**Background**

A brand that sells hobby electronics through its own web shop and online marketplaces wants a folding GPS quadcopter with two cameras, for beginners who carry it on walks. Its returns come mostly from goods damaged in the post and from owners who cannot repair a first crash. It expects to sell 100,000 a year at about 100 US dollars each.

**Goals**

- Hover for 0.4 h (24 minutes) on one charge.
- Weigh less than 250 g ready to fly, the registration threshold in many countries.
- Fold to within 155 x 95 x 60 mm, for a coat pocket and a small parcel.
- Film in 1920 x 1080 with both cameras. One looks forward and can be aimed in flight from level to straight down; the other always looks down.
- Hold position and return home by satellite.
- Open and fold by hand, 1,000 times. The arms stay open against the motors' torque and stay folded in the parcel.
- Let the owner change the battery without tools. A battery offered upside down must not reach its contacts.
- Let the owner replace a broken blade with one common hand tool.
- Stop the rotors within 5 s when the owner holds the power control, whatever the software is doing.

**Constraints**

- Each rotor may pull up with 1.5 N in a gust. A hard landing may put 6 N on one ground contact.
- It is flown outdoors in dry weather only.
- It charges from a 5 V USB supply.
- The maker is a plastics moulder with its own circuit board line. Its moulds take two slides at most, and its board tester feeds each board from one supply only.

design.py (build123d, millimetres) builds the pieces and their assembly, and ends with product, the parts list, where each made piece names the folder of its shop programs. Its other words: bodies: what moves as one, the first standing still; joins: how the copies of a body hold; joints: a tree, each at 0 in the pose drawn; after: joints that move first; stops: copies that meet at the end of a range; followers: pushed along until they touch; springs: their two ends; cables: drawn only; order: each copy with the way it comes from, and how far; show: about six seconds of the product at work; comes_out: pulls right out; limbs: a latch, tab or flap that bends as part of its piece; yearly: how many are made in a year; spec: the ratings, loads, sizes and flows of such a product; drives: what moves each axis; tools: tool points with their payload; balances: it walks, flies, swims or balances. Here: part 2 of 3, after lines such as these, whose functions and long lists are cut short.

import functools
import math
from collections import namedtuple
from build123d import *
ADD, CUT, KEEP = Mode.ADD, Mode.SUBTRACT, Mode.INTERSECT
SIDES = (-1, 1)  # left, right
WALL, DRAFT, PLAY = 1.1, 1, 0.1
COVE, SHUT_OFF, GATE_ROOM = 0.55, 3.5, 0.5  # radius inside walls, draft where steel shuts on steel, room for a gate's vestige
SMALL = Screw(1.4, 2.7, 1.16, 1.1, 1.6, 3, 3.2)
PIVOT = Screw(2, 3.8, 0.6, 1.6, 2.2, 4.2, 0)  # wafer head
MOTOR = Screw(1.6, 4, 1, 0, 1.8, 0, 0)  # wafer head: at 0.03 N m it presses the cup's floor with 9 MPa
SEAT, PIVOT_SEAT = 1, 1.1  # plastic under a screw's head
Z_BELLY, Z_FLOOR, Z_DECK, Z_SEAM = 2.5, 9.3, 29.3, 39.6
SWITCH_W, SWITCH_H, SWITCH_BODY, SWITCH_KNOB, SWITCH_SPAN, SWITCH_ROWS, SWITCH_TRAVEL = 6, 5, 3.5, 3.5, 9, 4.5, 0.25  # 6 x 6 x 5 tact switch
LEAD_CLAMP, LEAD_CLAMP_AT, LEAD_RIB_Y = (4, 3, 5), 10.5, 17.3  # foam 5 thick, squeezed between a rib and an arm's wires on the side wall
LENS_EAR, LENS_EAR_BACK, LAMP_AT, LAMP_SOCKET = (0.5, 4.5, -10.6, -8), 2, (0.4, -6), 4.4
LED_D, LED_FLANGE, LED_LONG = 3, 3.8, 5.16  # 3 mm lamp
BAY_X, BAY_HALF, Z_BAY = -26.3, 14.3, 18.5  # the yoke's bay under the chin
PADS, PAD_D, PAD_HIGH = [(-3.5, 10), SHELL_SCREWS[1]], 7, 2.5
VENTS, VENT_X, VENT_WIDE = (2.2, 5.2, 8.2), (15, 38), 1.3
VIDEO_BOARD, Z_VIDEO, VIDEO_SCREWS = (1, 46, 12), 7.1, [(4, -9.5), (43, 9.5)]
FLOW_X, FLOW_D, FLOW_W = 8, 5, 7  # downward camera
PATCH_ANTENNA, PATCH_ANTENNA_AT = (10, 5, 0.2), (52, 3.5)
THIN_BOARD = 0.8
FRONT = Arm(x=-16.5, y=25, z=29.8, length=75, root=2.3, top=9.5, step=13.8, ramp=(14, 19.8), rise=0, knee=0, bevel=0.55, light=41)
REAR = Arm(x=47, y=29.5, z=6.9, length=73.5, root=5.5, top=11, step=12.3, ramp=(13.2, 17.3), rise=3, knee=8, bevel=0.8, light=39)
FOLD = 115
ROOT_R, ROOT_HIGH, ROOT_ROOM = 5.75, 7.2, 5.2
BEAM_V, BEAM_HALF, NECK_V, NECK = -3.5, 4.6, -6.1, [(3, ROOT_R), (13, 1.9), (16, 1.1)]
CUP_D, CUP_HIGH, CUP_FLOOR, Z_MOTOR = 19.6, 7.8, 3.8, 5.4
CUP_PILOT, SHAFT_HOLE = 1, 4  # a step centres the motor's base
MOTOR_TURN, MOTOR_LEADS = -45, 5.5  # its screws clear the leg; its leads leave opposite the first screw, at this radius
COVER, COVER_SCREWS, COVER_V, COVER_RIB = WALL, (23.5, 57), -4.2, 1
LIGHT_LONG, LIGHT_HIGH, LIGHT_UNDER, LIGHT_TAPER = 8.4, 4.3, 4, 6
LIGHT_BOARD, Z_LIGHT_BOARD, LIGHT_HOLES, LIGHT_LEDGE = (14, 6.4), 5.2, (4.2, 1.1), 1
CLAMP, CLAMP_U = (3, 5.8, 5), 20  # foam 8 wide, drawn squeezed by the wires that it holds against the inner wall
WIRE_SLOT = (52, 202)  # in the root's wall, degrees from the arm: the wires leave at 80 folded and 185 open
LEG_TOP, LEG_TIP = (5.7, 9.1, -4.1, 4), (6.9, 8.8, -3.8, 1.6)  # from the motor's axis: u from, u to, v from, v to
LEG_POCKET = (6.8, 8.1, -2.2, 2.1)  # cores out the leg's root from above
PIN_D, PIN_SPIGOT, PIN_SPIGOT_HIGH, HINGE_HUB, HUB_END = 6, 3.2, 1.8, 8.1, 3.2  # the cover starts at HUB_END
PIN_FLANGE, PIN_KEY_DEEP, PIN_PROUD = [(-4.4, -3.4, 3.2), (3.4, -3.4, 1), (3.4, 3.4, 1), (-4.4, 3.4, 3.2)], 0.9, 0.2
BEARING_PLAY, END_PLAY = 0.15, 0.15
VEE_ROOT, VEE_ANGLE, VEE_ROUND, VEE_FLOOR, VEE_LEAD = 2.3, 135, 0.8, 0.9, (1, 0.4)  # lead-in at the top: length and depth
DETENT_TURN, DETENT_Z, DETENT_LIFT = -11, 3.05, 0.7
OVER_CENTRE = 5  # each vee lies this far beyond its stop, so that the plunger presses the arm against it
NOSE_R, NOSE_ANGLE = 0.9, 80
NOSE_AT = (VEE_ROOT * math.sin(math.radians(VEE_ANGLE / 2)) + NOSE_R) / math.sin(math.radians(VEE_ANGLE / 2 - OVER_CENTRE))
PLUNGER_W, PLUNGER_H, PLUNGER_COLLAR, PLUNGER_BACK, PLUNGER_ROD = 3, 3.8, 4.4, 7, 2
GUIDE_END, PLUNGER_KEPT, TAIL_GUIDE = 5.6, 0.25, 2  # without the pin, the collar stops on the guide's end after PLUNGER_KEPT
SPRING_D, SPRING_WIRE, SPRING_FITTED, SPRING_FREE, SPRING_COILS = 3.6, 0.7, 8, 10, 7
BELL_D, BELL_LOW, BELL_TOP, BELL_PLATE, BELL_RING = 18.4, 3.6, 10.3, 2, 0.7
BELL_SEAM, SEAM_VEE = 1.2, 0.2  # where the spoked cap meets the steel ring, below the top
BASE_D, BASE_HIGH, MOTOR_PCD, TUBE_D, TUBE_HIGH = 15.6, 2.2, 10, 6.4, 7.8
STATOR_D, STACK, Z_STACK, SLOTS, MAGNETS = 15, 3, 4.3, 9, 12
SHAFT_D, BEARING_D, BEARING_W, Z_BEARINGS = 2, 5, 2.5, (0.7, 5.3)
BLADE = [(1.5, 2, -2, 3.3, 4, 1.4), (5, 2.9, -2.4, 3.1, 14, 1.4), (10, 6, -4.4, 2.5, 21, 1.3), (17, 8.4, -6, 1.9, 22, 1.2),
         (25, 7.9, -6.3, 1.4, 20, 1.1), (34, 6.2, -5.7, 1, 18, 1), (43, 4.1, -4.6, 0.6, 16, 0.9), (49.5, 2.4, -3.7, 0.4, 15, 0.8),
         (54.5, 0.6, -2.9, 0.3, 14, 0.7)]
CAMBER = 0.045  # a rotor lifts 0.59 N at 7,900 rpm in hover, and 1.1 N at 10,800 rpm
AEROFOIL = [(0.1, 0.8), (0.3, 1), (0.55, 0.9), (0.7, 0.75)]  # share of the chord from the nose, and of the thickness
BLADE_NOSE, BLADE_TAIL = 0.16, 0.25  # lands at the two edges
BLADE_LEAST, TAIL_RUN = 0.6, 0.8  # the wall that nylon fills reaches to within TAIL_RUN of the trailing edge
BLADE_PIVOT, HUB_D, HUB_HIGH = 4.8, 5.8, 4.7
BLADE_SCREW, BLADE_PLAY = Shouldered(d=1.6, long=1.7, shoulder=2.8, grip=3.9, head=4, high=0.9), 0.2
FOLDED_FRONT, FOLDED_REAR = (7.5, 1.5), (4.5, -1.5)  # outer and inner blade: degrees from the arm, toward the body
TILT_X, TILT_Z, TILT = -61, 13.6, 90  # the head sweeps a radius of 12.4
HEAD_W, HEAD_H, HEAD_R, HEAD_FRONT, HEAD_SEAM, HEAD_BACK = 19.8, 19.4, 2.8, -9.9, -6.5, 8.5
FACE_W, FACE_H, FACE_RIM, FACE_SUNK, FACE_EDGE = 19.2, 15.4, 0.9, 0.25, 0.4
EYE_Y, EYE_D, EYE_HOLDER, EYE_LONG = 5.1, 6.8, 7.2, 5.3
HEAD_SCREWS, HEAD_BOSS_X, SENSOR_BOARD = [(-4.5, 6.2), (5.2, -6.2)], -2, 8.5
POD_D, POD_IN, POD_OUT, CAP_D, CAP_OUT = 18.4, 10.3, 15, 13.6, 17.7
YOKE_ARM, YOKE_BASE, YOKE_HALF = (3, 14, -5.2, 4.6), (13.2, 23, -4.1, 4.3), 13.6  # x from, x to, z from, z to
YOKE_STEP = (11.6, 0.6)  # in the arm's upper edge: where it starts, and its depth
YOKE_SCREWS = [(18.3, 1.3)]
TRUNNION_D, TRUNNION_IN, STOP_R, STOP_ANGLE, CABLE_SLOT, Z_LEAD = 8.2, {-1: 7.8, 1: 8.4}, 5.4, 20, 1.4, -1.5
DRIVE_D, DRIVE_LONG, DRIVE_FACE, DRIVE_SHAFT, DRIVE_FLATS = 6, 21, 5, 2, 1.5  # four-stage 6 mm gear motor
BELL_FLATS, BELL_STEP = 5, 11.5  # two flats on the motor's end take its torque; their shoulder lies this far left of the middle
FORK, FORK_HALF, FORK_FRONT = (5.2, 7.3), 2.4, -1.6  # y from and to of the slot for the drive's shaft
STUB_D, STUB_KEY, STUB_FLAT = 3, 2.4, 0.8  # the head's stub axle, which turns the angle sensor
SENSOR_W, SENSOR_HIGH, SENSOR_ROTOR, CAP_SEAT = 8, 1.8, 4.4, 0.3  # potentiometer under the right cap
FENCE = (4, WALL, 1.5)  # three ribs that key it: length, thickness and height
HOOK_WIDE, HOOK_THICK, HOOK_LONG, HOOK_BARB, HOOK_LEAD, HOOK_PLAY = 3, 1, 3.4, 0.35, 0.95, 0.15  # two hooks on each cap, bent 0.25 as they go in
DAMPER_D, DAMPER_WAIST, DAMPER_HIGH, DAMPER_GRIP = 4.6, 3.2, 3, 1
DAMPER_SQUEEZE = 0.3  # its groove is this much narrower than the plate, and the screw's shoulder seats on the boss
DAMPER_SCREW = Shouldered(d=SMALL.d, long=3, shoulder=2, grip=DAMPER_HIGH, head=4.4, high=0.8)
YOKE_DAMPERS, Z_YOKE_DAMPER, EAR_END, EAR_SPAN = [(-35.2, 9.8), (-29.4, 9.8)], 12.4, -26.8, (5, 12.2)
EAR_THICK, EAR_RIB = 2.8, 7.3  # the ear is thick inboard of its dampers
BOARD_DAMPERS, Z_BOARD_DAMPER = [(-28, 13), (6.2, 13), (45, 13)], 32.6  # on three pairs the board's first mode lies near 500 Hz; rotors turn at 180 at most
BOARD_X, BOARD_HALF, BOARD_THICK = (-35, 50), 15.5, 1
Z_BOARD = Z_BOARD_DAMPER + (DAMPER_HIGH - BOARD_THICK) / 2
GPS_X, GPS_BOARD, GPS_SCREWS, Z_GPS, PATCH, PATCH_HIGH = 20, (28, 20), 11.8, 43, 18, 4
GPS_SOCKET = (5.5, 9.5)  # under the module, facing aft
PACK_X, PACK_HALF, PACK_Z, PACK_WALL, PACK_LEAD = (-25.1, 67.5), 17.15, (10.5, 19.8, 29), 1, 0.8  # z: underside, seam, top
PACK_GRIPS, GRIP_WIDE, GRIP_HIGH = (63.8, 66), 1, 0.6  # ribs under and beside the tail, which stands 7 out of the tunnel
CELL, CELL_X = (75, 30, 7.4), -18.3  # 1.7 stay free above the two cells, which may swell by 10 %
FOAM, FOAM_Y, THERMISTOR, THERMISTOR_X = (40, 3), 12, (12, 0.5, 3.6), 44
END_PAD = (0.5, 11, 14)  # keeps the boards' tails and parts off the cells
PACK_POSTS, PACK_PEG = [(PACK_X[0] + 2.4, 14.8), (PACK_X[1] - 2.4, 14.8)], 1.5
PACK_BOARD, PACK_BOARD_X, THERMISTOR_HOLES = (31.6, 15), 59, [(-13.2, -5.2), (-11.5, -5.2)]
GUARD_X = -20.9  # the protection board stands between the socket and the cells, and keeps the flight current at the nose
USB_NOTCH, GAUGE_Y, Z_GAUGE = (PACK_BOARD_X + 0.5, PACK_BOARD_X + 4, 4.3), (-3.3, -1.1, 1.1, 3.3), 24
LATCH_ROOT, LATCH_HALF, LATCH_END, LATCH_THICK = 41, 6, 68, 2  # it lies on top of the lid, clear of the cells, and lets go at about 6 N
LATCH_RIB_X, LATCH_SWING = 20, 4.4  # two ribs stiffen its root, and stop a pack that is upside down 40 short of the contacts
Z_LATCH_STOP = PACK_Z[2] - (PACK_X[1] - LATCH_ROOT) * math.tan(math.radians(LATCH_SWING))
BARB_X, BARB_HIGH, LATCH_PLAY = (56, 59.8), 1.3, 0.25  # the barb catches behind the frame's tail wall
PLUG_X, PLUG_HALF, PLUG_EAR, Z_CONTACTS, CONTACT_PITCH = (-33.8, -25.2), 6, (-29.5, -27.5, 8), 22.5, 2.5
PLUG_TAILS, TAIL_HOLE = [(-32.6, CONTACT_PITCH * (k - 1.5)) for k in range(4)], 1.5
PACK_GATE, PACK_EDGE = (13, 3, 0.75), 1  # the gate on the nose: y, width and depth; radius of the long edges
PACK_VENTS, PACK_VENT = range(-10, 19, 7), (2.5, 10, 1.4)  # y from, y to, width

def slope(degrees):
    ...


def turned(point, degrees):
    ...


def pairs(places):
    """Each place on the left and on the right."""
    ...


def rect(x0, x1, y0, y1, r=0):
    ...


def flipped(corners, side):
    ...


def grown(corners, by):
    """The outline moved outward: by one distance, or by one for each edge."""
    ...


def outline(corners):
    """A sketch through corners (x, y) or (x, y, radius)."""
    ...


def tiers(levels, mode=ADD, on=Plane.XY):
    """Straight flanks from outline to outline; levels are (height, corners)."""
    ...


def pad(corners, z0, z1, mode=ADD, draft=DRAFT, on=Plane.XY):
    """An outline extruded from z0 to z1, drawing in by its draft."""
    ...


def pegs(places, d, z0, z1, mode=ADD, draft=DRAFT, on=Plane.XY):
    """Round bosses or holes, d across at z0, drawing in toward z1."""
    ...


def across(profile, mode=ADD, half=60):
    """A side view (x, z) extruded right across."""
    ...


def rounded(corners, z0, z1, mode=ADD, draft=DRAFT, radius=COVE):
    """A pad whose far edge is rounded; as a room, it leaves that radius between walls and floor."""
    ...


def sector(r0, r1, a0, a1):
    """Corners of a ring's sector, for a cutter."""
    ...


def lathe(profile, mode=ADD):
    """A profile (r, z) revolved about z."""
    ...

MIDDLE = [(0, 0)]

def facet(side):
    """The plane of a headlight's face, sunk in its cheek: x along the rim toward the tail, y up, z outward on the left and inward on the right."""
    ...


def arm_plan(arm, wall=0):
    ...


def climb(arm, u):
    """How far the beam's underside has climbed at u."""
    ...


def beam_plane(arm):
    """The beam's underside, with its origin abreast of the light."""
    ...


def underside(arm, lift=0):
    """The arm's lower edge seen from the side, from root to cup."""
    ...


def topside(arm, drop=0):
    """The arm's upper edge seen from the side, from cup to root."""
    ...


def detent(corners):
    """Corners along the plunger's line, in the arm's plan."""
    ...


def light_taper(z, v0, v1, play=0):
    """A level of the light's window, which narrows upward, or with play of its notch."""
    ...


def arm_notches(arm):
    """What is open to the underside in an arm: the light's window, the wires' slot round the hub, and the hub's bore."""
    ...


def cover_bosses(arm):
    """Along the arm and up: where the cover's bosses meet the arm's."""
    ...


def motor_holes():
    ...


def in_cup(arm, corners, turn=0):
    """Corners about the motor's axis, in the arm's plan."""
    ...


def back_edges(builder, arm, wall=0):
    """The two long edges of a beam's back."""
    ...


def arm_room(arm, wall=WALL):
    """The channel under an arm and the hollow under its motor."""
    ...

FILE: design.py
@functools.cache
def arm_shell(arm):
    """An arm as on the front left: a channel, open below, from the pivot ring to the motor cup, which in front carries the leg."""
    motor, high = [(arm.length, BEAM_V)], arm.root + ROOT_HIGH
    z_board = Z_LIGHT_BOARD + climb(arm, arm.light)
    z_detent, guide, tail, seat = arm.root + COVER + 0.05, PLUNGER_W / 2 + PLAY, PLUNGER_ROD / 2 + PLAY, PLUNGER_BACK + SPRING_FITTED
    board_u, board_v = LIGHT_BOARD[0] / 2 + PLAY, BEAM_HALF - WALL - 1.2
    with BuildPart() as cup:
        pegs(motor, CUP_D, 0, CUP_HIGH)
        chamfer(cup.edges().group_by(Axis.Z)[-1], 0.3)
    with BuildPart() as shell:
        pad(arm_plan(arm), 0, high)
        across(underside(arm) + topside(arm), KEEP)
        chamfer(back_edges(shell, arm), arm.bevel)
        pegs(motor, CUP_D - 1, CUP_HIGH - 0.3, high + 1, CUT, -30)  # the beam slopes down to the cup's rim
        add(cup.part)
        pegs(motor, CUP_D - 2 * WALL - 0.5, Z_MOTOR + CUP_PILOT, high, CUT, -DRAFT)
        pegs(motor, BASE_D + PLAY, Z_MOTOR, Z_MOTOR + CUP_PILOT, CUT, -5)
        with BuildPart(mode=CUT):  # the room, less its bosses and ribs
            add(arm_room(arm))
            for u, z_boss in cover_bosses(arm):
                pegs([(u, COVER_V)], SMALL.boss, z_boss, high, CUT, -DRAFT / 2)
                pad(rect(u - 0.5, u + 0.5, BEAM_V - BEAM_HALF, COVER_V), z_boss, high, CUT, -DRAFT / 2)
            pegs(MIDDLE, HINGE_HUB, arm.root - 1, high, CUT, -DRAFT / 2)
            pad([(0, 0), (HUB_END, 0), (HUB_END, -ROOT_R - 1), (-ROOT_R - 1, -ROOT_R - 1), turned((ROOT_R + 1, 0), WIRE_SLOT[1] - 5)],
                0, high, CUT, -DRAFT / 2)  # joins the hub to the outer wall, which meets the open stop
            pad(detent(rect(2, GUIDE_END, -guide - 1, guide + 1)), z_detent, high, CUT, -DRAFT / 2)  # the plunger's front guide
            pad(detent(rect(seat, seat + TAIL_GUIDE + 1, -tail - 1, tail + 0.9)), z_detent + 0.3, high, CUT, -DRAFT / 2)  # the spring's seat
            pad(detent(rect(seat, seat + WALL, -ROOT_R, 0)), z_detent + 0.3, high, CUT, -DRAFT / 2)
            pad(detent(rect(2, GUIDE_END + 1, -guide, guide)), 0, arm.root + ROOT_ROOM, draft=DRAFT / 2)
            pad(detent(rect(seat - 1, seat + TAIL_GUIDE, -tail, tail)), z_detent, arm.root + DETENT_Z + tail, draft=DRAFT / 2)
            for side in SIDES:  # ledges that the cover lies on
                pad(in_cup(arm, flipped(rect(-0.5, 0.5, CUP_D / 2 - WALL - 1.2, CUP_D / 2), side)), COVER + 0.05, high, CUT, -DRAFT / 2)
            if arm is FRONT:  # the leg's root ties it to the cup's wall and floor
                pad(in_cup(arm, rect(LEG_TOP[0], CUP_D, *LEG_TOP[2:], 0.8)), 0, high, CUT, -DRAFT / 2)
            for way in SIDES:  # seats for the light board's corners
                for side in SIDES:
                    v0, v1 = sorted((BEAM_V + side * board_v, BEAM_V + side * BEAM_HALF))
                    u0, u1 = sorted((arm.light + way * (board_u - 1.2), arm.light + way * (board_u + 1)))
                    pad(rect(u0, u1, v0, v1), z_board, high, CUT, -DRAFT / 2)
            pad(rect(arm.light - board_u, arm.light + board_u, BEAM_V - LIGHT_BOARD[1] / 2 - PLAY, BEAM_V + LIGHT_BOARD[1] / 2 + PLAY),
                0, z_board + THIN_BOARD, draft=DRAFT / 2)
        if arm is FRONT:
            tiers([(-arm.z, in_cup(arm, rect(*LEG_TIP, 0.6))), (0, in_cup(arm, rect(*LEG_TOP, 0.8)))])
            pad(in_cup(arm, rect(*LEG_POCKET, 0.4)), COVER, Z_MOTOR + CUP_PILOT, CUT, -DRAFT / 2)
        add(arm_notches(arm), mode=CUT)
        for u, z_boss in cover_bosses(arm):
            pegs([(u, COVER_V)], SMALL.pilot, z_boss, arm.top - WALL, CUT, DRAFT / 2)
        with BuildSketch(Plane.XY.offset(CUP_FLOOR)):  # motor screws, shaft end and phase wires
            with Locations(in_cup(arm, motor_holes(), MOTOR_TURN)):
                Circle(MOTOR.clear / 2)
            with Locations(motor):
                Circle(SHAFT_HOLE / 2)
            with Locations(in_cup(arm, [(-MOTOR_LEADS - 0.2, 0)], MOTOR_TURN)):
                RectangleRounded(3.8, 3.8, 1, rotation=MOTOR_TURN)
        extrude(amount=Z_MOTOR - CUP_FLOOR, mode=CUT)
    return shell.part


@functools.cache
def arm_cover(arm):
    """Closes an arm from below, from the hub to the motor cup."""
    outer, half, flat = BEAM_V - BEAM_HALF, LIGHT_LONG / 2 + PLAY, CUP_D / 2 - WALL - PLAY - GATE_ROOM
    with BuildPart() as cover:
        pad(arm_plan(arm, WALL + PLAY), 0, arm.root + COVER + 1)
        pegs([(arm.length, BEAM_V)], CUP_D - 2 * (WALL + PLAY), 0, COVER)
        across(underside(arm) + underside(arm, COVER)[::-1], KEEP)
        pad(rect(-ROOT_R - 1, HUB_END + 0.2, -ROOT_R - 1, ROOT_R + 1), 0, arm.root + COVER, CUT, 0)
        pad(in_cup(arm, rect(-CUP_D / 2, CUP_D / 2, -CUP_D, -flat)), 0, COVER, CUT, 0)  # a flat for the gate
        rib = rect(*(u - arm.light for u in COVER_SCREWS), COVER_V + 0.3, COVER_V + 2.2)  # runs past the light's notch
        pad(rib, COVER / 2, COVER + COVER_RIB, draft=DRAFT / 2, on=beam_plane(arm))
        for u, z_boss in cover_bosses(arm):
            pegs([(u, COVER_V)], SMALL.sunk + 2.2, climb(arm, u) + 0.5, z_boss)
            pegs([(u, COVER_V)], SMALL.sunk, 0, z_boss - SEAT, CUT, 0)
            pegs([(u, COVER_V)], SMALL.clear, 0, z_boss, CUT, 0)
        pegs(MIDDLE, HINGE_HUB + 1.5, 0, arm.root + COVER, CUT, 0)  # clears the hinge pin's flange
        pad(rect(arm.light - half, arm.light + half, outer, outer + LIGHT_UNDER + PLAY), 0, arm.root, CUT, 0)
        if arm is FRONT:
            pad(in_cup(arm, grown(rect(LEG_TOP[0], CUP_D, *LEG_TOP[2:], 0.8), 0.15)), 0, COVER, CUT, 0)
    return cover.part


def handed(shape, hand):
    with BuildPart() as piece:
        add(shape if hand > 0 else shape.mirror(Plane.XZ))
    return piece.part


def make_front_arm_left():
    return handed(arm_shell(FRONT), 1)


def make_front_arm_right():
    return handed(arm_shell(FRONT), -1)


def make_rear_arm_left():
    return handed(arm_shell(REAR), -1)


def make_rear_arm_right():
    return handed(arm_shell(REAR), 1)


def make_front_cover_left():
    return handed(arm_cover(FRONT), 1)


def make_front_cover_right():
    return handed(arm_cover(FRONT), -1)


def make_rear_cover_left():
    return handed(arm_cover(REAR), -1)


def make_rear_cover_right():
    return handed(arm_cover(REAR), 1)


def make_light_window():
    """Wraps the arm's lower outer edge; its face lies on y = 0 and its ledge is trapped by the wall and the cover."""
    half = LIGHT_LONG / 2
    with BuildPart() as window:
        pad(rect(-half, half, 0, LIGHT_UNDER), 0, COVER + 0.05, draft=0)
        tiers([light_taper(z, (z - COVER) * slope(DRAFT), WALL + 0.3 - (z - COVER) * slope(DRAFT)) for z in (COVER, LIGHT_HIGH)])
        pad(rect(-half - LIGHT_LEDGE, half + LIGHT_LEDGE, WALL + 0.15, LIGHT_UNDER - 1), COVER + 0.05, COVER + 1.1, draft=0)
    return window.part


def make_light_board():
    with BuildPart() as board:
        with BuildSketch():
            RectangleRounded(*LIGHT_BOARD, 0.5)
        extrude(amount=THIN_BOARD)
    return board.part


def vee(root):
    """A cutter for one of the pin's vees, along x, with its root and both edges rounded."""
    r, half = PIN_D / 2, math.radians(VEE_ANGLE / 2)
    edge = math.degrees(half - math.asin(root * math.sin(half) / r))
    flank = [turned((r, 0, VEE_ROUND), edge), turned((r, 1, 0), edge), turned((r + 1.5, 1, 0), edge)]
    return [(root, 0, VEE_ROUND), *flank, *flipped(flank[::-1], -1)]


def make_hinge_pin():
    """z = 0 is the face of its flange, on which the arm turns. One pin serves both hands, so it has a vee to spare."""
    z_foot, top, (lead, deeper) = -PIN_PROUD - PIN_KEY_DEEP, ROOT_HIGH + END_PLAY - 0.05, VEE_LEAD
    r, r_top, spigot, tip = PIN_D / 2, PIN_D / 2 - top * slope(DRAFT / 2), PIN_SPIGOT / 2, top + PIN_SPIGOT_HIGH
    drafted = (top - lead - VEE_FLOOR) * slope(DRAFT / 2) / math.sin(math.radians(VEE_ANGLE / 2))
    with BuildPart() as pin:
        pad(PIN_FLANGE, 0, z_foot, draft=0)
        chamfer(pin.edges().group_by(Axis.Z)[0], 0.3)
        lathe([(0, 0), (r, 0), (r_top, top - 0.3), (r_top - 0.3, top), (spigot, top), (spigot, tip - 0.5), (spigot - 0.5, tip), (0, tip)])
        for angle in (-FOLD - 2 * OVER_CENTRE, 0, FOLD + 2 * OVER_CENTRE):
            levels = [(VEE_FLOOR, vee(VEE_ROOT)), (top - lead, vee(VEE_ROOT - drafted)), (top, vee(VEE_ROOT - drafted - deeper))]
            tiers([(z, [turned(c, angle) for c in corners]) for z, corners in levels], CUT)
        pegs(MIDDLE, PIVOT.pilot, z_foot, top - 2.5, CUT, 0)
    return pin.part


def make_detent_plunger():
    """Lies along x from the pivot: nose, shank, the collar that the spring presses on, and the tail, which guides it and ends its stroke."""
    point = NOSE_AT - NOSE_R / math.sin(math.radians(NOSE_ANGLE / 2))
    half, collar = PLUNGER_W / 2, GUIDE_END + PLUNGER_KEPT
    flank = [(point + half / slope(NOSE_ANGLE / 2), half, 0.5), (collar, half, 0), (collar, PLUNGER_COLLAR / 2, 0), (PLUNGER_BACK, PLUNGER_COLLAR / 2, 0)]
    with BuildPart() as plunger:
        for way in SIDES:
            pad([(point, 0, NOSE_R), *flank, *flipped(flank[::-1], -1)], 0, way * PLUNGER_H / 2, draft=0)
        pegs(MIDDLE, PLUNGER_ROD, PLUNGER_BACK, PLUNGER_BACK + SPRING_FITTED + TAIL_GUIDE - DETENT_LIFT, draft=0, on=Plane.YZ)
        chamfer(plunger.edges().group_by(Axis.X)[-1], 0.2)
    return plunger.part


def ring(bore, d, high):
    with BuildPart() as piece:
        with BuildSketch():
            Circle(d / 2)
            Circle(bore / 2, mode=CUT)
        extrude(amount=high)
    return piece.part


def make_detent_spring():
    return ring(SPRING_D - 2 * SPRING_WIRE, SPRING_D, SPRING_FITTED)


def make_motor_base():
    with BuildPart() as base:
        with BuildSketch():
            Circle(BASE_D / 2)
            with PolarLocations(BASE_D / 2 - 0.8, 3, 60):
                Circle(2.8, mode=CUT)
            with Locations(motor_holes()):
                Circle(MOTOR.d / 2, mode=CUT)
        extrude(amount=BASE_HIGH)
        pegs(MIDDLE, TUBE_D, 0, TUBE_HIGH, draft=0)
        pegs(MIDDLE, BEARING_D - 1, 0, TUBE_HIGH, CUT, 0)
        pegs(MIDDLE, BEARING_D, 0, Z_BEARINGS[0] + BEARING_W, CUT, 0)
        pegs(MIDDLE, BEARING_D, Z_BEARINGS[1], TUBE_HIGH, CUT, 0)
    return base.part


def make_motor_stator():
    with BuildPart() as stator:
        with BuildSketch(Plane.XY.offset(Z_STACK)):
            Circle(STATOR_D / 2)
            Circle(STATOR_D / 2 - 0.6, mode=CUT)
            with PolarLocations(STATOR_D / 2, SLOTS, 180 / SLOTS):
                Rectangle(2, 1, mode=CUT)
            Circle(TUBE_D / 2 + 0.9)
            Circle(TUBE_D / 2, mode=CUT)
            with PolarLocations((STATOR_D + TUBE_D) / 4, SLOTS):
                Rectangle(3.6, 1.1)
        extrude(amount=STACK)
        with Locations((0, 0, Z_STACK + STACK / 2)):  # the coils
            with PolarLocations(5.5, SLOTS):
                Box(2.4, 2.6, STACK + 1.4)
    return stator.part


def make_motor_bearing():
    return ring(SHAFT_D, BEARING_D, BEARING_W)


def make_motor_bell():
    r, under, seam = BELL_D / 2, BELL_TOP - BELL_PLATE, BELL_TOP - BELL_SEAM
    with BuildPart() as bell:
        lathe([(0, -0.2), (SHAFT_D / 2, -0.2), (SHAFT_D / 2, 0.25), (0.75, 0.25), (0.75, Z_BEARINGS[0]), (SHAFT_D / 2, Z_BEARINGS[0]),
               (SHAFT_D / 2, TUBE_HIGH), (1.4, TUBE_HIGH), (1.4, under), (r - BELL_RING, under), (r - BELL_RING, BELL_LOW), (r, BELL_LOW),
               (r, seam - SEAM_VEE), (r - SEAM_VEE, seam), (r, seam + SEAM_VEE), (r, BELL_TOP - 0.5),
               (r - 0.5, BELL_TOP), (SHAFT_D / 2, BELL_TOP), (SHAFT_D / 2, BELL_TOP - 0.4), (0, BELL_TOP - 0.4)])
        with BuildSketch(Plane.XY.offset(under)) as windows:  # four spokes, two of them broad for the blade screws
            Circle(r - 1.7)
            Circle(2.4, mode=CUT)
            Rectangle(BELL_D, 1.6, mode=CUT)
            Rectangle(4, BELL_D, mode=CUT)
            fillet(windows.vertices(), 0.7)
            with Locations(pairs([(0, BLADE_PIVOT)])):
                Circle(BLADE_SCREW.d / 2)
        extrude(amount=BELL_PLATE, mode=CUT)
    return bell.part


def make_motor_magnets():
    with BuildPart() as magnets:
        with BuildSketch(Plane.XY.offset(Z_STACK - 0.5)):
            Circle(BELL_D / 2 - BELL_RING)
            Circle(STATOR_D / 2 + 0.2, mode=CUT)
            with PolarLocations(STATOR_D / 2, MAGNETS):
                Rectangle(1.5, 0.7, mode=CUT)
        extrude(amount=STACK + 1)
    return magnets.part


def make_motor_clip():
    with BuildPart() as clip:
        with BuildSketch(Plane.XY.offset(Z_BEARINGS[0] - 0.4)):
            Circle(1.7)
            Circle(0.75, mode=CUT)
            with Locations((1.5, 0)):
                Rectangle(3, 1.2, mode=CUT)
        extrude(amount=0.4)
    return clip.part


def blade_point(row, share, lift=0):
    """A point over the camber line of a blade's section, this share of the chord behind the nose."""
    u, lead, trail, z, pitch, _ = row
    v = lead + share * (trail - lead)
    return Vector(u, v, z + v * slope(pitch) + 4 * share * (1 - share) * CAMBER * (lead - trail) + lift)


def blade_section(row):
    """An aerofoil: round at the nose, thickest at a third of the chord and thin at the tail."""
    chord, most = row[1] - row[2], row[-1]
    stations = [(0, BLADE_NOSE), (0.03, most / 2), *((share, max(full * most, BLADE_LEAST)) for share, full in AEROFOIL),
                (1 - TAIL_RUN / chord, BLADE_LEAST), (1, BLADE_TAIL)]
    steps = [math.sqrt(share) for share, _ in stations]
    top, bottom = ([blade_point(row, share, way * thick / 2) for share, thick in stations] for way in (1, -1))
    return Face(Wire([Edge.make_spline(top, parameters=steps), Edge.make_line(top[-1], bottom[-1]),
                      Edge.make_spline(bottom, parameters=steps), Edge.make_line(bottom[0], top[0])]))


@functools.cache
def blade():
    """An anticlockwise blade: it lies along x and leads toward +y."""
    r, z = HUB_D / 2, BLADE[0][3]
    with BuildPart() as piece:
        loft([blade_section(row) for row in BLADE])
        lathe([(0, 0), (r - 0.06, 0), (r, z), (r - 0.02, HUB_HIGH - 0.2), (r - 0.2, HUB_HIGH), (0, HUB_HIGH)])
        pegs(MIDDLE, BLADE_SCREW.shoulder + BLADE_PLAY, 0, HUB_HIGH, CUT, 0)
        pegs(MIDDLE, BLADE_SCREW.head + 2 * BLADE_PLAY, BLADE_SCREW.grip - BLADE_PLAY, HUB_HIGH, CUT, 0)
    return piece.part


def make_blade_anticlockwise():
    return handed(blade(), 1)


def make_blade_clockwise():
    return handed(blade(), -1)


# ---------------------------------------------------------------- camera and yoke, about the tilt axis

def head_section(wide, high, wall=0):
    return rect(wall - wide / 2, wide / 2 - wall, wall - high / 2, high / 2 - wall, HEAD_R - wall)


@functools.cache
def head_skin(wall=0):
    """The camera housing's outer body or, with a wall, its room."""
    full, rounding = head_section(HEAD_W, HEAD_H, wall), HEAD_BACK - 2.2
    with BuildPart() as skin:
        tiers([(HEAD_SEAM - wall, full), (rounding - wall / 3, grown(full, -0.2)), (HEAD_BACK - wall, head_section(HEAD_W - 1.6, HEAD_H - 2.6 + wall, wall))], on=Plane.YZ)
    return skin.part


def trunnion_hole(side):
    """Cuts a bearing in the housing's side; the right one has the sector whose ends stop the tilt."""
    with BuildPart() as cutter:
        pegs(MIDDLE, TRUNNION_D + 0.25, -side * (HEAD_W / 2 - WALL - 0.6), -side * 2 * HEAD_W, draft=0, on=Plane.XZ)
        if side > 0:
            pad(sector(2, STOP_R + 0.35, -TILT / 2 - STOP_ANGLE / 2, TILT / 2 + STOP_ANGLE / 2), -(HEAD_W / 2 - WALL - 0.6), -2 * HEAD_W, draft=0, on=Plane.XZ)
    return cutter.part


def make_camera_housing():
    with BuildPart() as housing:
        add(head_skin())
        with BuildPart(mode=CUT):
            add(head_skin(WALL))
            pegs(HEAD_SCREWS, SMALL.sunk + 1.9, HEAD_BOSS_X, HEAD_BACK, CUT, -DRAFT / 2, Plane.YZ)
            for way in SIDES:  # the fork that fits the drive's flats closely, on the right wall
                pad(flipped(rect(FORK[0], HEAD_W, DRIVE_FLATS / 2 + 0.03, FORK_HALF), way), FORK_FRONT, HEAD_BACK, CUT, -DRAFT / 2, Plane.YZ)
            pad(rect(FORK[1], HEAD_W, -FORK_HALF + 0.5, FORK_HALF - 0.5), FORK_FRONT, HEAD_BACK, CUT, -DRAFT / 2, Plane.YZ)
        pegs(HEAD_SCREWS, SMALL.sunk, HEAD_BOSS_X + SEAT, HEAD_BACK + 1, CUT, -DRAFT / 2, Plane.YZ)
        pegs(HEAD_SCREWS, SMALL.clear, HEAD_BOSS_X, HEAD_BACK, CUT, 0, Plane.YZ)
        add([trunnion_hole(side) for side in SIDES], mode=CUT)
        y_key, y_end = POD_OUT - CAP_SEAT - 0.5, POD_OUT - CAP_SEAT + SENSOR_HIGH  # the stub axle
        pegs(MIDDLE, STUB_D, -FORK[1] - 0.5, -y_key, draft=DRAFT / 2, on=Plane.XZ)
        with BuildPart() as key:
            pegs(MIDDLE, STUB_KEY, -y_key, -y_end, draft=0, on=Plane.XZ)
            chamfer(key.edges().group_by(Axis.Y)[-1], 0.3)
            pad(rect(-STUB_D, STUB_D, STUB_FLAT, STUB_D), -y_key, -y_end, CUT, 0, Plane.XZ)
    return housing.part


def face_room(wall=WALL):
    return tiers([(HEAD_FRONT + FACE_SUNK + wall, head_section(FACE_W + 0.2, FACE_H + 1.2, wall)),
                  (HEAD_SEAM, head_section(HEAD_W, HEAD_H - 2 * wall, wall))], Mode.PRIVATE, Plane.YZ)


def make_camera_face():
    inner = HEAD_FRONT + FACE_SUNK + WALL
    with BuildPart() as face:
        tiers([(HEAD_FRONT, head_section(FACE_W, FACE_H, FACE_EDGE)), (HEAD_FRONT + FACE_EDGE, head_section(FACE_W, FACE_H + FACE_EDGE)),
               (HEAD_SEAM, head_section(HEAD_W, HEAD_H))], on=Plane.YZ)
        pad(head_section(FACE_W, FACE_H, FACE_RIM), HEAD_FRONT, HEAD_FRONT + FACE_SUNK, CUT, 0, Plane.YZ)
        for way in SIDES:  # tongues that locate it in the housing
            pad(flipped(rect(-2, 2, HEAD_H / 2 - WALL - 1.1, HEAD_H / 2 - WALL - PLAY), way), HEAD_SEAM, HEAD_SEAM + 1.2, draft=0, on=Plane.YZ)
        add(face_room(), mode=CUT)
        pegs(HEAD_SCREWS, SMALL.boss, inner - 0.3, HEAD_BOSS_X, draft=DRAFT / 2, on=Plane.YZ)
        pegs(HEAD_SCREWS, SMALL.pilot, HEAD_BOSS_X, inner, CUT, DRAFT / 2, Plane.YZ)
        pegs([(EYE_Y, 0)], EYE_D + 0.15, HEAD_FRONT, inner, CUT, 0, Plane.YZ)
    return face.part


def make_camera_module():
    """Lens barrel, holder and sensor board; its shoulder lies on the inside of the camera's face."""
    front, inner = HEAD_FRONT + FACE_SUNK, HEAD_FRONT + FACE_SUNK + WALL
    with BuildPart() as module:
        pegs([(EYE_Y, 0)], EYE_D, front, inner, draft=0, on=Plane.YZ)
        pad(rect(EYE_Y - EYE_HOLDER / 2 + 0.1, EYE_Y + EYE_HOLDER / 2 - 0.1, -EYE_HOLDER / 2, EYE_HOLDER / 2, 0.6), inner, front + EYE_LONG, draft=0, on=Plane.YZ)
        pad(rect(EYE_Y - EYE_HOLDER / 2, EYE_Y + EYE_HOLDER / 2, -SENSOR_BOARD / 2, SENSOR_BOARD / 2), front + EYE_LONG - THIN_BOARD, front + EYE_LONG, draft=0, on=Plane.YZ)
        pegs([(EYE_Y, 0)], EYE_D - 0.8, front, front + 0.8, CUT, 0, Plane.YZ)
    return module.part


def make_camera_lens():
    with BuildPart() as lens:
        with BuildSketch(Plane.XY):
            with BuildLine():
                front = HEAD_FRONT + FACE_SUNK
                Polyline((front + 0.45, EYE_Y + EYE_D / 2 - 0.4), (front + 0.8, EYE_Y + EYE_D / 2 - 0.4), (front + 0.8, EYE_Y), (front - 0.1, EYE_Y))
                TangentArc((front - 0.1, EYE_Y), (front + 0.45, EYE_Y + EYE_D / 2 - 0.4), tangent=(0, 1))
            make_face()
        revolve(axis=Axis((0, EYE_Y, 0), (1, 0, 0)))
    return lens.part


@functools.cache
def yoke_skin(wall=0):
    """The left yoke half's outer body or, with a wall, its room, which is open toward the middle."""
    box = lambda x0, x1, z0, z1: rect(x0 + wall, x1 - wall, z0 + wall, z1 - wall, 1.5 - wall)
    with BuildPart() as skin:
        pegs(MIDDLE, POD_D - 2 * wall, POD_IN - wall, POD_OUT - 1.25 * wall, on=Plane.XZ)
        chamfer(skin.edges().group_by(Axis.Y)[0], 0.8 - wall / 2)
        (x0, x1, low, top), (step, deep) = YOKE_ARM, YOKE_STEP
        arm = [(x0, low, 1.5), (x1, low, 1.5), (x1, top - deep, 0.6), (step + deep, top - deep, 0), (step, top, 0), (x0, top, 1.5)]
        pad(box(x0, x1, low, top - deep) if wall else arm, POD_IN - wall, POD_OUT - 1.25 * wall, on=Plane.XZ)
        if wall:
            pad(box(*YOKE_BASE), -wall, YOKE_HALF - wall, draft=DRAFT / 2, on=Plane.XZ)
        else:
            for end in (0, YOKE_HALF):
                pad(box(*YOKE_BASE), POD_IN, end, draft=DRAFT / 2, on=Plane.XZ)
    return skin.part


def damper_slots():
    """Open slots in the left yoke half's ear, and the recesses for the dampers' flanges."""
    middle, start = Z_YOKE_DAMPER + DAMPER_HIGH / 2 - TILT_Z, YOKE_DAMPERS[0][0] - DAMPER_D / 2 - PLAY
    with BuildPart() as slots:
        for way in SIDES:
            z0, z1 = sorted((middle + way * (DAMPER_GRIP / 2 + 0.02), middle + way * DAMPER_HIGH))
            pad(rect(start - TILT_X, EAR_END + 1 - TILT_X, z0, z1), EAR_RIB, POD_OUT, draft=-DRAFT / 2, on=Plane.XZ)
        with BuildSketch(Plane.XY.offset(Z_YOKE_DAMPER - TILT_Z)):
            with Locations([(x - TILT_X, -y - 5) for x, y in YOKE_DAMPERS]):
                SlotCenterToCenter(10, DAMPER_WAIST, rotation=90)
        extrude(amount=DAMPER_HIGH)
    return slots.part


def lead_ways():
    """The camera leads' way from the left yoke half's arm through its cross bar."""
    with BuildPart() as ways:
        for x, deep in zip(YOKE_BASE, (YOKE_HALF - WALL - 0.2, 3)):
            pad(rect(x - 2, x + 2, Z_LEAD - CABLE_SLOT / 2, Z_LEAD + CABLE_SLOT / 2), deep, -1, draft=-DRAFT / 2, on=Plane.XZ)
    return ways.part


def yoke_half(side):
    """Pod, arm, half of the cross bar and the ear for two dampers, drawn as on the left."""
    z_ear, seat = Z_YOKE_DAMPER + (DAMPER_HIGH - EAR_THICK) / 2 - TILT_Z, POD_OUT - CAP_SEAT
    ear = rect(YOKE_BASE[1] - 0.6, EAR_END - TILT_X, z_ear, z_ear + EAR_THICK)
    with BuildPart() as yoke:
        add(yoke_skin())
        with BuildPart(mode=CUT):
            add(yoke_skin(WALL))
            pegs(YOKE_SCREWS, SMALL.boss + 0.8 if side < 0 else SMALL.sunk + 2.3, 0, POD_OUT, CUT, -DRAFT / 2, Plane.XZ)
            with BuildPart(mode=CUT):  # two ribs, behind which the cap's hooks catch
                pad(rect(-HOOK_WIDE / 2 - 0.7, HOOK_WIDE / 2 + 0.7, -POD_D / 2, POD_D / 2), seat - HOOK_LONG + HOOK_PLAY, POD_OUT, draft=-DRAFT, on=Plane.XZ)
                pegs(MIDDLE, CAP_D + 2 * PLAY, POD_IN, POD_OUT, CUT, 0, Plane.XZ)
        with BuildPart() as trunnion:
            pegs(MIDDLE, TRUNNION_D + 0.1, POD_OUT - 0.5, TRUNNION_IN[side], draft=DRAFT / 2, on=Plane.XZ)
            chamfer(trunnion.edges().group_by(Axis.Y)[-1], 0.3)
        for end in EAR_SPAN:
            pad(ear, POD_IN, end, draft=DRAFT / 2, on=Plane.XZ)
        add([damper_slots(), lead_ways()], mode=CUT)
        with BuildPart(mode=CUT):
            pegs(MIDDLE, DRIVE_D + 0.03, POD_OUT + 1, TRUNNION_IN[side] - 1, draft=-DRAFT / 2, on=Plane.XZ)
            for way in SIDES if side < 0 else ():  # flats that key the drive, and the shoulder that it stops on
                pad(flipped(rect(-DRIVE_D, DRIVE_D, BELL_FLATS / 2 + 0.03, DRIVE_D), way), BELL_STEP, POD_OUT + 1, CUT, -DRAFT / 4, Plane.XZ)
        pad(rect(0, TRUNNION_D / 2 + 1, -CABLE_SLOT / 2, CABLE_SLOT / 2), POD_OUT + 1, TRUNNION_IN[side] - 1, CUT, -DRAFT / 2, Plane.XZ)
        pegs(MIDDLE, CAP_D + 2 * PLAY, POD_OUT, seat, CUT, 0, Plane.XZ)  # the cap's seat, and the slots for its hooks
        with BuildSketch(Plane.XZ.offset(seat)):
            Circle(CAP_D / 2 + PLAY)
            Circle(CAP_D / 2 - HOOK_THICK - HOOK_BARB, mode=CUT)
            Rectangle(HOOK_WIDE + 2 * PLAY, POD_D, mode=KEEP)
        extrude(amount=-2 * WALL, mode=CUT)
        if side < 0:
            pegs(YOKE_SCREWS, SMALL.pilot, 0, 4.8, CUT, 0, Plane.XZ)
            pegs(YOKE_SCREWS, SMALL.boss, 0, -1, draft=0, on=Plane.XZ)
            pegs(YOKE_SCREWS, SMALL.pilot, 0, -1, CUT, 0, Plane.XZ)
        else:
            pegs(YOKE_SCREWS, SMALL.boss + 0.1, 0, 1, CUT, 0, Plane.XZ)
            pegs(YOKE_SCREWS, SMALL.clear, 0, 3, CUT, 0, Plane.XZ)
            pegs(YOKE_SCREWS, SMALL.sunk, 1 + SEAT, POD_OUT, CUT, -DRAFT / 2, Plane.XZ)
            pad(sector(TRUNNION_D / 2 - 0.5, STOP_R, TILT / 2 - STOP_ANGLE / 2, TILT / 2 + STOP_ANGLE / 2), POD_OUT - 0.5, TRUNNION_IN[side], draft=DRAFT / 2, on=Plane.XZ)
            long, thick, high = FENCE
            for angle in (90, 180, 270):
                rib = rect(SENSOR_W / 2 + 0.03, SENSOR_W / 2 + thick, -long / 2, long / 2)
                pad([turned(c, angle) for c in rib], seat, seat + high, on=Plane.XZ)
    return yoke.part


def make_yoke_left():
    return handed(yoke_half(-1), 1)


def make_yoke_right():
    return handed(yoke_half(1), -1)


def hook_band(deep):
    """The band across a cap in which its two hooks hang."""
    return pad(rect(-HOOK_WIDE / 2, HOOK_WIDE / 2, -POD_D / 2, POD_D / 2), 0, -deep, Mode.PRIVATE, SHUT_OFF)


def make_pod_cap():
    r, high, tip = CAP_D / 2, CAP_OUT - POD_OUT + CAP_SEAT, -HOOK_LONG - HOOK_LEAD
    with BuildPart() as cap:
        lathe([(r - HOOK_THICK, 0), (r, 0), (r + 0.03, -HOOK_LONG), (r + HOOK_BARB, -HOOK_LONG), (r + HOOK_BARB, -HOOK_LONG - 0.2),
               (r - 0.1, tip), (r - HOOK_THICK + 0.05, tip)])
        add(hook_band(1 - tip), mode=KEEP)
        lathe([(r - WALL, 0), (r, 0), (r - 0.1, high, 0.7), (0, high), (0, high - WALL), (r - WALL - 0.05, high - WALL, 0.3)])
    return cap.part


def make_tilt_drive_case():
    with BuildPart() as case:
        pegs(MIDDLE, DRIVE_D, -DRIVE_FACE, DRIVE_LONG - DRIVE_FACE, draft=0, on=Plane.XZ)
        chamfer(case.edges().filter_by(GeomType.CIRCLE), 0.3)
        for way in SIDES:
            pad(flipped(rect(-DRIVE_D, DRIVE_D, BELL_FLATS / 2, DRIVE_D), way), BELL_STEP, DRIVE_LONG, CUT, 0, Plane.XZ)
        pegs(MIDDLE, DRIVE_SHAFT + 0.05, -DRIVE_FACE, 3 - DRIVE_FACE, CUT, 0, Plane.XZ)
    return case.part


def make_tilt_drive_shaft():
    with BuildPart() as shaft:
        pegs(MIDDLE, DRIVE_SHAFT, 2.9 - DRIVE_FACE, -FORK[1] + 0.2, draft=0, on=Plane.XZ)
        for way in SIDES:
            pad(flipped(rect(-2, 2, DRIVE_FLATS / 2, 2), way), -DRIVE_FACE - PLAY, -FORK[1], CUT, 0, Plane.XZ)
    return shaft.part

def make_tilt_sensor_body():
    with BuildPart() as body:
        pad(rect(-SENSOR_W / 2, SENSOR_W / 2, -SENSOR_W / 2, SENSOR_W / 2, 1.5), 0, SENSOR_HIGH, draft=0)
        pegs(MIDDLE, SENSOR_ROTOR + 0.05, 0, SENSOR_HIGH, CUT, 0)
    return body.part


def make_tilt_sensor_rotor():
    with BuildPart() as rotor:
        with BuildSketch():
            Circle(STUB_KEY / 2 + 0.02)
            add(outline(rect(-STUB_D, STUB_D, -STUB_D, -STUB_FLAT - 0.02)), mode=CUT)
        hole = extrude(amount=SENSOR_HIGH, mode=Mode.PRIVATE)
        pegs(MIDDLE, SENSOR_ROTOR, 0, SENSOR_HIGH, draft=0)
        add(hole, mode=CUT)
    return rotor.part


def make_damper():
    flange, bore = (DAMPER_HIGH - DAMPER_GRIP + DAMPER_SQUEEZE) / 2, DAMPER_SCREW.shoulder / 2
    with BuildPart() as damper:
        lathe([(bore, 0), (DAMPER_D / 2, 0, 0.3), (DAMPER_D / 2, flange), (DAMPER_WAIST / 2, flange), (DAMPER_WAIST / 2, DAMPER_HIGH - flange),
               (DAMPER_D / 2, DAMPER_HIGH - flange), (DAMPER_D / 2, DAMPER_HIGH, 0.3), (bore, DAMPER_HIGH)])
    return damper.part


# ---------------------------------------------------------------- battery pack

def pack_plan(wall=0):
    return rect(PACK_X[0] + wall, PACK_X[1] - wall, wall - PACK_HALF, PACK_HALF - wall, 2 - wall)


def pack_notches(way):
    """What is open to the seam in the wall of the tray (way -1) or the lid (way 1)."""
    seam, top = PACK_Z[1:]
    x0, x1, reach = USB_NOTCH
    with BuildPart() as notches:
        pad(rect(x0 - 0.2, x1 + 0.2, -PACK_HALF - 1, -PACK_HALF + 2), seam, seam + way * reach, draft=SHUT_OFF)
        if way > 0:
            pad(rect(PACK_X[0] - 1, PACK_X[0] + 2, -PLUG_HALF - 0.45, PLUG_HALF + 0.45), seam, 2 * Z_CONTACTS - seam + PLAY, draft=SHUT_OFF)  # for the socket
            pad(rect(LATCH_ROOT, LATCH_END + 1, -LATCH_HALF - 0.7, LATCH_HALF + 0.7), top + 0.5, seam, draft=-SHUT_OFF)  # under the latch
    return notches.part


def pack_half(way):
    """The tray (way -1) or the lid (way 1), open at the seam."""
    seam, far = PACK_Z[1], PACK_Z[1 + way]
    floor = far - way * PACK_WALL
    with BuildPart() as half:
        rounded(pack_plan(), seam, far, radius=PACK_EDGE)
        nose = PACK_X[0] + (far - seam) * way * slope(DRAFT)
        across([(nose + 1.5 * PACK_LEAD, far), (nose - 1.5 * PACK_LEAD, far), (nose - 1.5 * PACK_LEAD, far - 2 * way * PACK_LEAD)], CUT)  # lead-in
        for x, y in pairs([(x, PACK_HALF) for x in PACK_GRIPS]):
            pad(rect(x - GRIP_WIDE / 2, x + GRIP_WIDE / 2, y - GRIP_HIGH, y + GRIP_HIGH), seam, far - way * PACK_WALL, draft=DRAFT / 2)
        with BuildPart(mode=CUT):
            rounded(pack_plan(WALL), seam, floor)
            across([(nose, floor), (nose + 2 * WALL, floor), (nose, floor - way * 2 * PACK_LEAD)], CUT)
            for x, y in pairs(PACK_POSTS):  # corner posts
                x0, x1 = sorted((x - math.copysign(1.6, x), x + math.copysign(4, x)))
                pad(flipped(rect(x0, x1, abs(y) - 1.6, PACK_HALF + 1, 1), math.copysign(1, y)), seam, far, CUT, -DRAFT / 2)
            for side in SIDES:  # ribs that hold the two boards; the front one also leans on the corner posts
                for x in (GUARD_X + THIN_BOARD + 0.15, PACK_BOARD_X - 1.15, PACK_BOARD_X + THIN_BOARD + 0.15):
                    pad(flipped(rect(x, x + 1, PACK_HALF - 3, PACK_HALF), side), floor - way * 3, far, CUT, 0)
                for x in (GUARD_X, PACK_BOARD_X) if way > 0 else ():
                    pad(flipped(rect(x - 0.5, x + 1.3, PACK_HALF - 3, PACK_HALF), side), PACK_Z[0] + PACK_WALL + PACK_BOARD[1] + PLAY, far, CUT, 0)
        add(pack_notches(way), mode=CUT)
        with BuildSketch(Plane.XY.offset(far)):  # vents
            with Locations(pairs([(x, sum(PACK_VENT[:2]) / 2) for x in PACK_VENTS])):
                SlotOverall(PACK_VENT[1] - PACK_VENT[0], PACK_VENT[2], rotation=90)
        extrude(amount=-way * PACK_WALL, mode=CUT)
    return half.part


def make_battery_tray():
    seam = PACK_Z[1]
    with BuildPart() as tray:
        add(pack_half(-1))
        pegs(pairs(PACK_POSTS), PACK_PEG, seam, seam + 2, draft=2)
        stop, high = rect(PACK_X[1] - WALL, PACK_X[1], -LATCH_HALF - 1.1, LATCH_HALF + 1.1), Z_LATCH_STOP - seam  # ends the latch's travel
        tiers([(seam, stop), (Z_LATCH_STOP, grown(stop, [-high * slope(lean) for lean in (SHUT_OFF, DRAFT / 2)] * 2))])
        pad(rect(PACK_X[1] - WALL - 0.4, PACK_X[1] - 0.5, -LATCH_HALF - 0.5, LATCH_HALF + 0.5), PACK_Z[0] + PACK_WALL / 2, Z_LATCH_STOP, draft=DRAFT / 2)
        for y in GAUGE_Y:  # openings for the four charge lights
            pad(rect(PACK_X[1] - 2, PACK_X[1] + 1, y - 0.55, y + 0.55), Z_GAUGE - 0.6, Z_LATCH_STOP, CUT, -DRAFT / 2)
        for x in PACK_GRIPS:
            pad(rect(x - GRIP_WIDE / 2, x + GRIP_WIDE / 2, -2 * LATCH_HALF, 2 * LATCH_HALF), PACK_Z[0] + PLAY, PACK_Z[0] - GRIP_HIGH, draft=10)
    return tray.part


def make_battery_lid():
    seam, top = PACK_Z[1:]
    over = top + LATCH_THICK
    with BuildPart() as lid:
        add(pack_half(1))
        pegs(pairs(PACK_POSTS), PACK_PEG + PLAY, seam, seam + 4.5, CUT, DRAFT / 2)
        pad(rect(LATCH_ROOT - LATCH_THICK, LATCH_END, -LATCH_HALF, LATCH_HALF), top, over, draft=0)  # the latch
        for side in SIDES:
            pad(flipped(rect(LATCH_RIB_X, LATCH_ROOT - LATCH_THICK, LATCH_HALF - WALL, LATCH_HALF), side), top, over, draft=0)
        for x in PACK_GRIPS:  # for the thumb
            pad(rect(x + GRIP_WIDE / 2, x + 1.5 * GRIP_WIDE, 1 - LATCH_HALF, LATCH_HALF - 1), over, over + GRIP_HIGH, draft=10)
        across([(BARB_X[0], over), (BARB_X[1], over), (BARB_X[1], over + BARB_HIGH), (BARB_X[1] - 0.8, over + BARB_HIGH)], half=LATCH_HALF - 0.5)
    return lid.part


def make_cell():
    with BuildPart() as cell:
        Box(*CELL, align=(Align.MIN, Align.CENTER, Align.MIN))
        fillet(cell.edges().filter_by(Axis.X), 1.5)
    return cell.part


def make_foam_pad():
    with BuildPart() as foam:
        Box(*FOAM, PACK_Z[2] - PACK_Z[0] - 2 * PACK_WALL - 2 * CELL[2], align=(Align.CENTER, Align.CENTER, Align.MIN))
    return foam.part


def make_end_pad():
    with BuildPart() as sheet:
        Box(*END_PAD)
    return sheet.part


def make_thermistor():
    with BuildPart() as thermistor:
        Box(*THERMISTOR, align=(Align.CENTER, Align.MAX, Align.CENTER))
    return thermistor.part


def make_pack_board():
    with BuildPart() as board:
        with BuildSketch():
            RectangleRounded(*PACK_BOARD, 0.5)
        extrude(amount=THIN_BOARD)
    return board.part


def socket_holes():
    """In the protection board's own axes: the holes for the socket's tails, from the left."""
    return [(-y, Z_CONTACTS - Z_CELLS - PACK_BOARD[1] / 2) for _, y in PLUG_TAILS]


def make_protection_board():
    with BuildPart() as board:
        with BuildSketch():
            RectangleRounded(*PACK_BOARD, 0.5)
            with Locations(socket_holes()):
                Circle(TAIL_HOLE / 2, mode=CUT)
        extrude(amount=THIN_BOARD)
    return board.part


def contact_blades(x0, x1, play=0):
    return [rect(x0, x1, y - 0.3 - play, y + 0.3 + play) for _, y in PLUG_TAILS]


def make_battery_plug():
    """Four blades, two for each pole, hung under the flight board by their tails. Its ears slide into the lower body's posts, which take the pack's push."""
    low = Z_BAY + WALL + 0.4
    with BuildPart() as plug:
        pad(rect(*PLUG_X, -PLUG_HALF, PLUG_HALF), low, Z_BOARD, draft=0)
        pad(rect(*PLUG_EAR[:2], -PLUG_EAR[2], PLUG_EAR[2]), low, Z_DECK - 3, draft=0)
        chamfer(plug.edges().group_by(Axis.Z)[0], 0.5)
        for blade_plan in contact_blades(PLUG_X[1], PLUG_X[1] + 3.8):
            pad(blade_plan, Z_CONTACTS - 1.3, Z_CONTACTS + 1.3, draft=0)
        for x, y in PLUG_TAILS:
            pad(rect(x - 0.6, x + 0.6, y - 0.3, y + 0.3), Z_BOARD, Z_BOARD + BOARD_THICK + 0.8, draft=0)
    return plug.part


def make_battery_socket():
    seam, inside = PACK_Z[1], PACK_X[0] + WALL + 0.15
    with BuildPart() as socket:
        pad(rect(PACK_X[0] + 0.1, GUARD_X, -PLUG_HALF, PLUG_HALF), seam, 2 * Z_CONTACTS - seam, draft=0)
        for tail in contact_blades(GUARD_X, GUARD_X + THIN_BOARD + 0.6):
            pad(tail, Z_CONTACTS - 0.6, Z_CONTACTS + 0.6, draft=0)
        pad(rect(inside, inside + 1, -PLUG_HALF - 1.2, PLUG_HALF + 1.2), seam, 2 * Z_CONTACTS - seam, draft=0)
        for blade_plan in contact_blades(PACK_X[0] - 1, PLUG_X[1] + 3.9, 0.02):
            pad(blade_plan, Z_CONTACTS - 1.6, Z_CONTACTS + 1.6, CUT, 0)
    return socket.part


# ---------------------------------------------------------------- boards, modules and standard parts

def make_flight_board():
    with BuildPart() as board:
        with BuildSketch():
            add(outline(rect(*BOARD_X, -BOARD_HALF, BOARD_HALF, 1)))
            with Locations(pairs([(x, y + 5) for x, y in BOARD_DAMPERS])):
                SlotCenterToCenter(10, DAMPER_WAIST, rotation=90, mode=CUT)
            with Locations(PLUG_TAILS):
                Circle(TAIL_HOLE / 2, mode=CUT)
        extrude(amount=BOARD_THICK)
    return board.part


def make_switch_body():
    with BuildPart() as body:
        Box(SWITCH_W, SWITCH_W, SWITCH_BODY, align=(Align.CENTER, Align.CENTER, Align.MIN))
        with Locations(pairs([(0, SWITCH_ROWS / 2)])):
            Box(SWITCH_SPAN, 0.7, 0.3, align=(Align.CENTER, Align.CENTER, Align.MIN))
        pegs(MIDDLE, SWITCH_KNOB + 0.2, SWITCH_BODY, SWITCH_BODY - 0.8 - SWITCH_TRAVEL, CUT, 0)
    return body.part


def make_switch_knob():
    with BuildPart() as knob:
        pegs(MIDDLE, SWITCH_KNOB, SWITCH_BODY - 0.8, SWITCH_H, draft=0)
    return knob.part


def make_satellite_module():
    """z = 0 is the top of its board: patch above, shield can and socket below."""
    with BuildPart() as module:
        with BuildSketch():
            RectangleRounded(*GPS_BOARD, 1.5)
            with GridLocations(2 * GPS_SCREWS, 0, 2, 1):
                Circle(SMALL.clear / 2, mode=CUT)
        extrude(amount=-THIN_BOARD)
        pad(rect(-PATCH / 2, PATCH / 2, -PATCH / 2, PATCH / 2, 2), 0, PATCH_HIGH, draft=0)
        pad(rect(-8, 4, -7, 7), -THIN_BOARD, -THIN_BOARD - 1.8, draft=0)
        pad(rect(*GPS_SOCKET, -4, 4), -THIN_BOARD, -THIN_BOARD - 2.4, draft=0)
    return module.part


def make_video_board():
    """z = 0 is its underside, which carries the shield and the finned heat spreader over the vents."""
    x0, x1, half = VIDEO_BOARD
    with BuildPart() as board:
        pad(rect(x0, x1, -half, half, 1), 0, THIN_BOARD, draft=0)
        pegs(VIDEO_SCREWS, SMALL.clear, 0, THIN_BOARD, CUT, 0)
        pad(rect(*VENT_X, -10, 10), 0, -1.8, draft=0)
        with Locations((sum(VENT_X) / 2, 0, -2.3)):
            with GridLocations(0, 3, 1, 7):
                Box(VENT_X[1] - VENT_X[0], 0.8, 1)
        pad(rect(x0, x0 + 3.5, -4, 4), THIN_BOARD, THIN_BOARD + 1, draft=0)  # flex socket
        pad(rect(x0, x0 + 3.5, 5, 10.5), THIN_BOARD, THIN_BOARD + 1.2, draft=0)  # supply and serial socket
        pegs(pairs([(x1 - 8, 6)]), 2, THIN_BOARD, THIN_BOARD + 1.2, draft=0)  # antenna sockets
    return board.part


def make_flow_camera():
    with BuildPart() as camera:
        pad(rect(-FLOW_W / 2, FLOW_W / 2, -FLOW_W / 2, FLOW_W / 2, 0.5), 0, -2.6, draft=0)
        pegs(MIDDLE, FLOW_D, -2.6, Z_BELLY + 0.2 - Z_VIDEO, draft=0)
        pegs(MIDDLE, FLOW_D - 2, Z_BELLY + 0.2 - Z_VIDEO, Z_BELLY + 0.6 - Z_VIDEO, CUT, 45)
    return camera.part


def make_video_antenna():
    with BuildPart() as antenna:
        Box(*PATCH_ANTENNA, align=(Align.CENTER, Align.CENTER, Align.MIN))
    return antenna.part


def make_wire_clamp():
    with BuildPart() as clamp:
        Box(*CLAMP, align=(Align.CENTER, Align.CENTER, Align.MAX))
    return clamp.part


def make_lead_clamp():
    with BuildPart() as clamp:
        Box(*LEAD_CLAMP, align=(Align.CENTER, Align.CENTER, Align.MAX))
    return clamp.part


def make_headlight():
    r = LED_D / 2
    with BuildPart() as lamp:
        lathe([(0, 0), (LED_FLANGE / 2, 0), (LED_FLANGE / 2, 1), (r, 1), (r, LED_LONG, r - 0.05), (0, LED_LONG)])
        with GridLocations(2.5, 0, 2, 1):
            Box(0.5, 0.5, 4, align=(Align.CENTER, Align.CENTER, Align.MAX))
    return lamp.part


def make_foot_pad():
    with BuildPart() as foot:
        pegs(MIDDLE, PAD_D, 0, -PAD_HIGH, draft=20)
    return foot.part


def cross_recess(top, span, deep):
    for turn in (0, 90):
        on = Plane.XZ.rotated((0, 0, turn))
        pad([(-span / 2, top + 0.01), (-span / 6, top - deep), (span / 6, top - deep), (span / 2, top + 0.01)], -span / 9, span / 9, CUT, 0, on)


def make_screw(size, length):
    """A screw with a cross recess; those for plastics are pointed."""
    r, head = size.d / 2, size.head / 2
    tip, point = (0.2 * r, 0.8 * size.d) if size.pilot else (0.75 * r, 0.2)
    with BuildPart() as screw:
        lathe([(0, -length), (tip, -length), (r, point - length), (r, 0), (head, 0), (head, size.high, 0.5 * size.high), (0, size.high)])
        cross_recess(size.high, 0.6 * size.head, 0.5 * size.d)
    return screw.part


def make_shoulder_screw(size):
    """z = 0 is its shoulder, which seats on the bell or boss."""
    r, top = size.d / 2, size.grip + size.high
    with BuildPart() as screw:
        lathe([(0, -size.long), (r - 0.2, -size.long), (r, 0.2 - size.long), (r, 0), (size.shoulder / 2, 0), (size.shoulder / 2, size.grip),
               (size.head / 2, size.grip), (size.head / 2, top, 0.4), (0, top)])
        cross_recess(top, 2.4, 0.8)
    return screw.part


# ---------------------------------------------------------------- places

Limb = namedtuple("Limb", "name arm side hand folded shell cover")
LIMBS = [Limb("front left", FRONT, -1, 1, FOLDED_FRONT, "Front arm left-1", "Front cover left-1"),
         Limb("front right", FRONT, 1, -1, FOLDED_FRONT, "Front arm right-1", "Front cover right-1"),
         Limb("rear left", REAR, -1, -1, FOLDED_REAR, "Rear arm left-1", "Rear cover left-1"),
         Limb("rear right", REAR, 1, 1, FOLDED_REAR, "Rear arm right-1", "Rear cover right-1")]
UPSIDE_DOWN = Rot(180, 0, 0)
CAMERA = Pos(TILT_X, 0, TILT_Z)
Z_CELLS = PACK_Z[0] + PACK_WALL
PACK_BOARD_PLACE = Plane((PACK_BOARD_X, 0, Z_CELLS + PACK_BOARD[1] / 2), (0, 1, 0), (1, 0, 0)).location
GUARD_PLACE = Plane((GUARD_X + THIN_BOARD, 0, Z_CELLS + PACK_BOARD[1] / 2), (0, -1, 0), (-1, 0, 0)).location


def on_arm(limb, u=0, v=0, z=0, turn=0):
    arm = limb.arm
    return Pos(arm.x, limb.side * arm.y, arm.z) * Rot(0, 0, 0 if arm is FRONT else 180) * Pos(u, limb.hand * v, z) * Rot(0, 0, limb.hand * turn)


def at_motor(limb, z=0):
    return on_arm(limb, limb.arm.length, BEAM_V, Z_MOTOR + z)


def at_base(limb):
    return at_motor(limb) * Rot(0, 0, limb.hand * MOTOR_TURN)


def at_hinge(limb, z=0, along=0):
    return on_arm(limb, 0, 0, limb.arm.root + z, DETENT_TURN) * Pos(along, 0, 0)


def at_blade(limb, inner, z=0):
    return on_arm(limb, limb.arm.length, BEAM_V + (BLADE_PIVOT if inner else -BLADE_PIVOT), Z_MOTOR + BELL_TOP + z, 180 - limb.folded[inner])


def at_window(limb):
    return on_arm(limb, 0, BEAM_V - BEAM_HALF) * beam_plane(limb.arm).location * Rot(0, 0, 0 if limb.hand > 0 else 180)


def at_lamp(side):
    """A headlight's flange lies on the mouth of the socket behind its lens."""
    return facet(side).location * Pos(*LAMP_AT, side * (WALL + LAMP_SOCKET + 1)) * Rot(0 if side < 0 else 180, 0, 0)


def from_below(places, z):
    return [Pos(x, y, z) * UPSIDE_DOWN for x, y in places]


def from_above(places, z):
    return [Pos(x, y, z) for x, y in places]


# ---------------------------------------------------------------- wiring

PHASE_WIRE, LIGHT_WIRE, TILT_WIRE, SIGNAL_WIRE, CHARGE_WIRE, FLEX, STRAP, COAX, BEND = 0.75, 0.5, 0.4, 0.5, 0.6, 0.3, 0.3, 0.8, 3.5  # BEND in diameters
STACK_Z, Z_STACK_LOW = (0, 0.75, 1.5, 2.15, 2.65), 1.9  # an arm's five wires run one above the other
PAST_PIVOT = [(18.5, -0.55), (15.6, -0.5), (12.8, 0.25), (1.2, 4.7)]
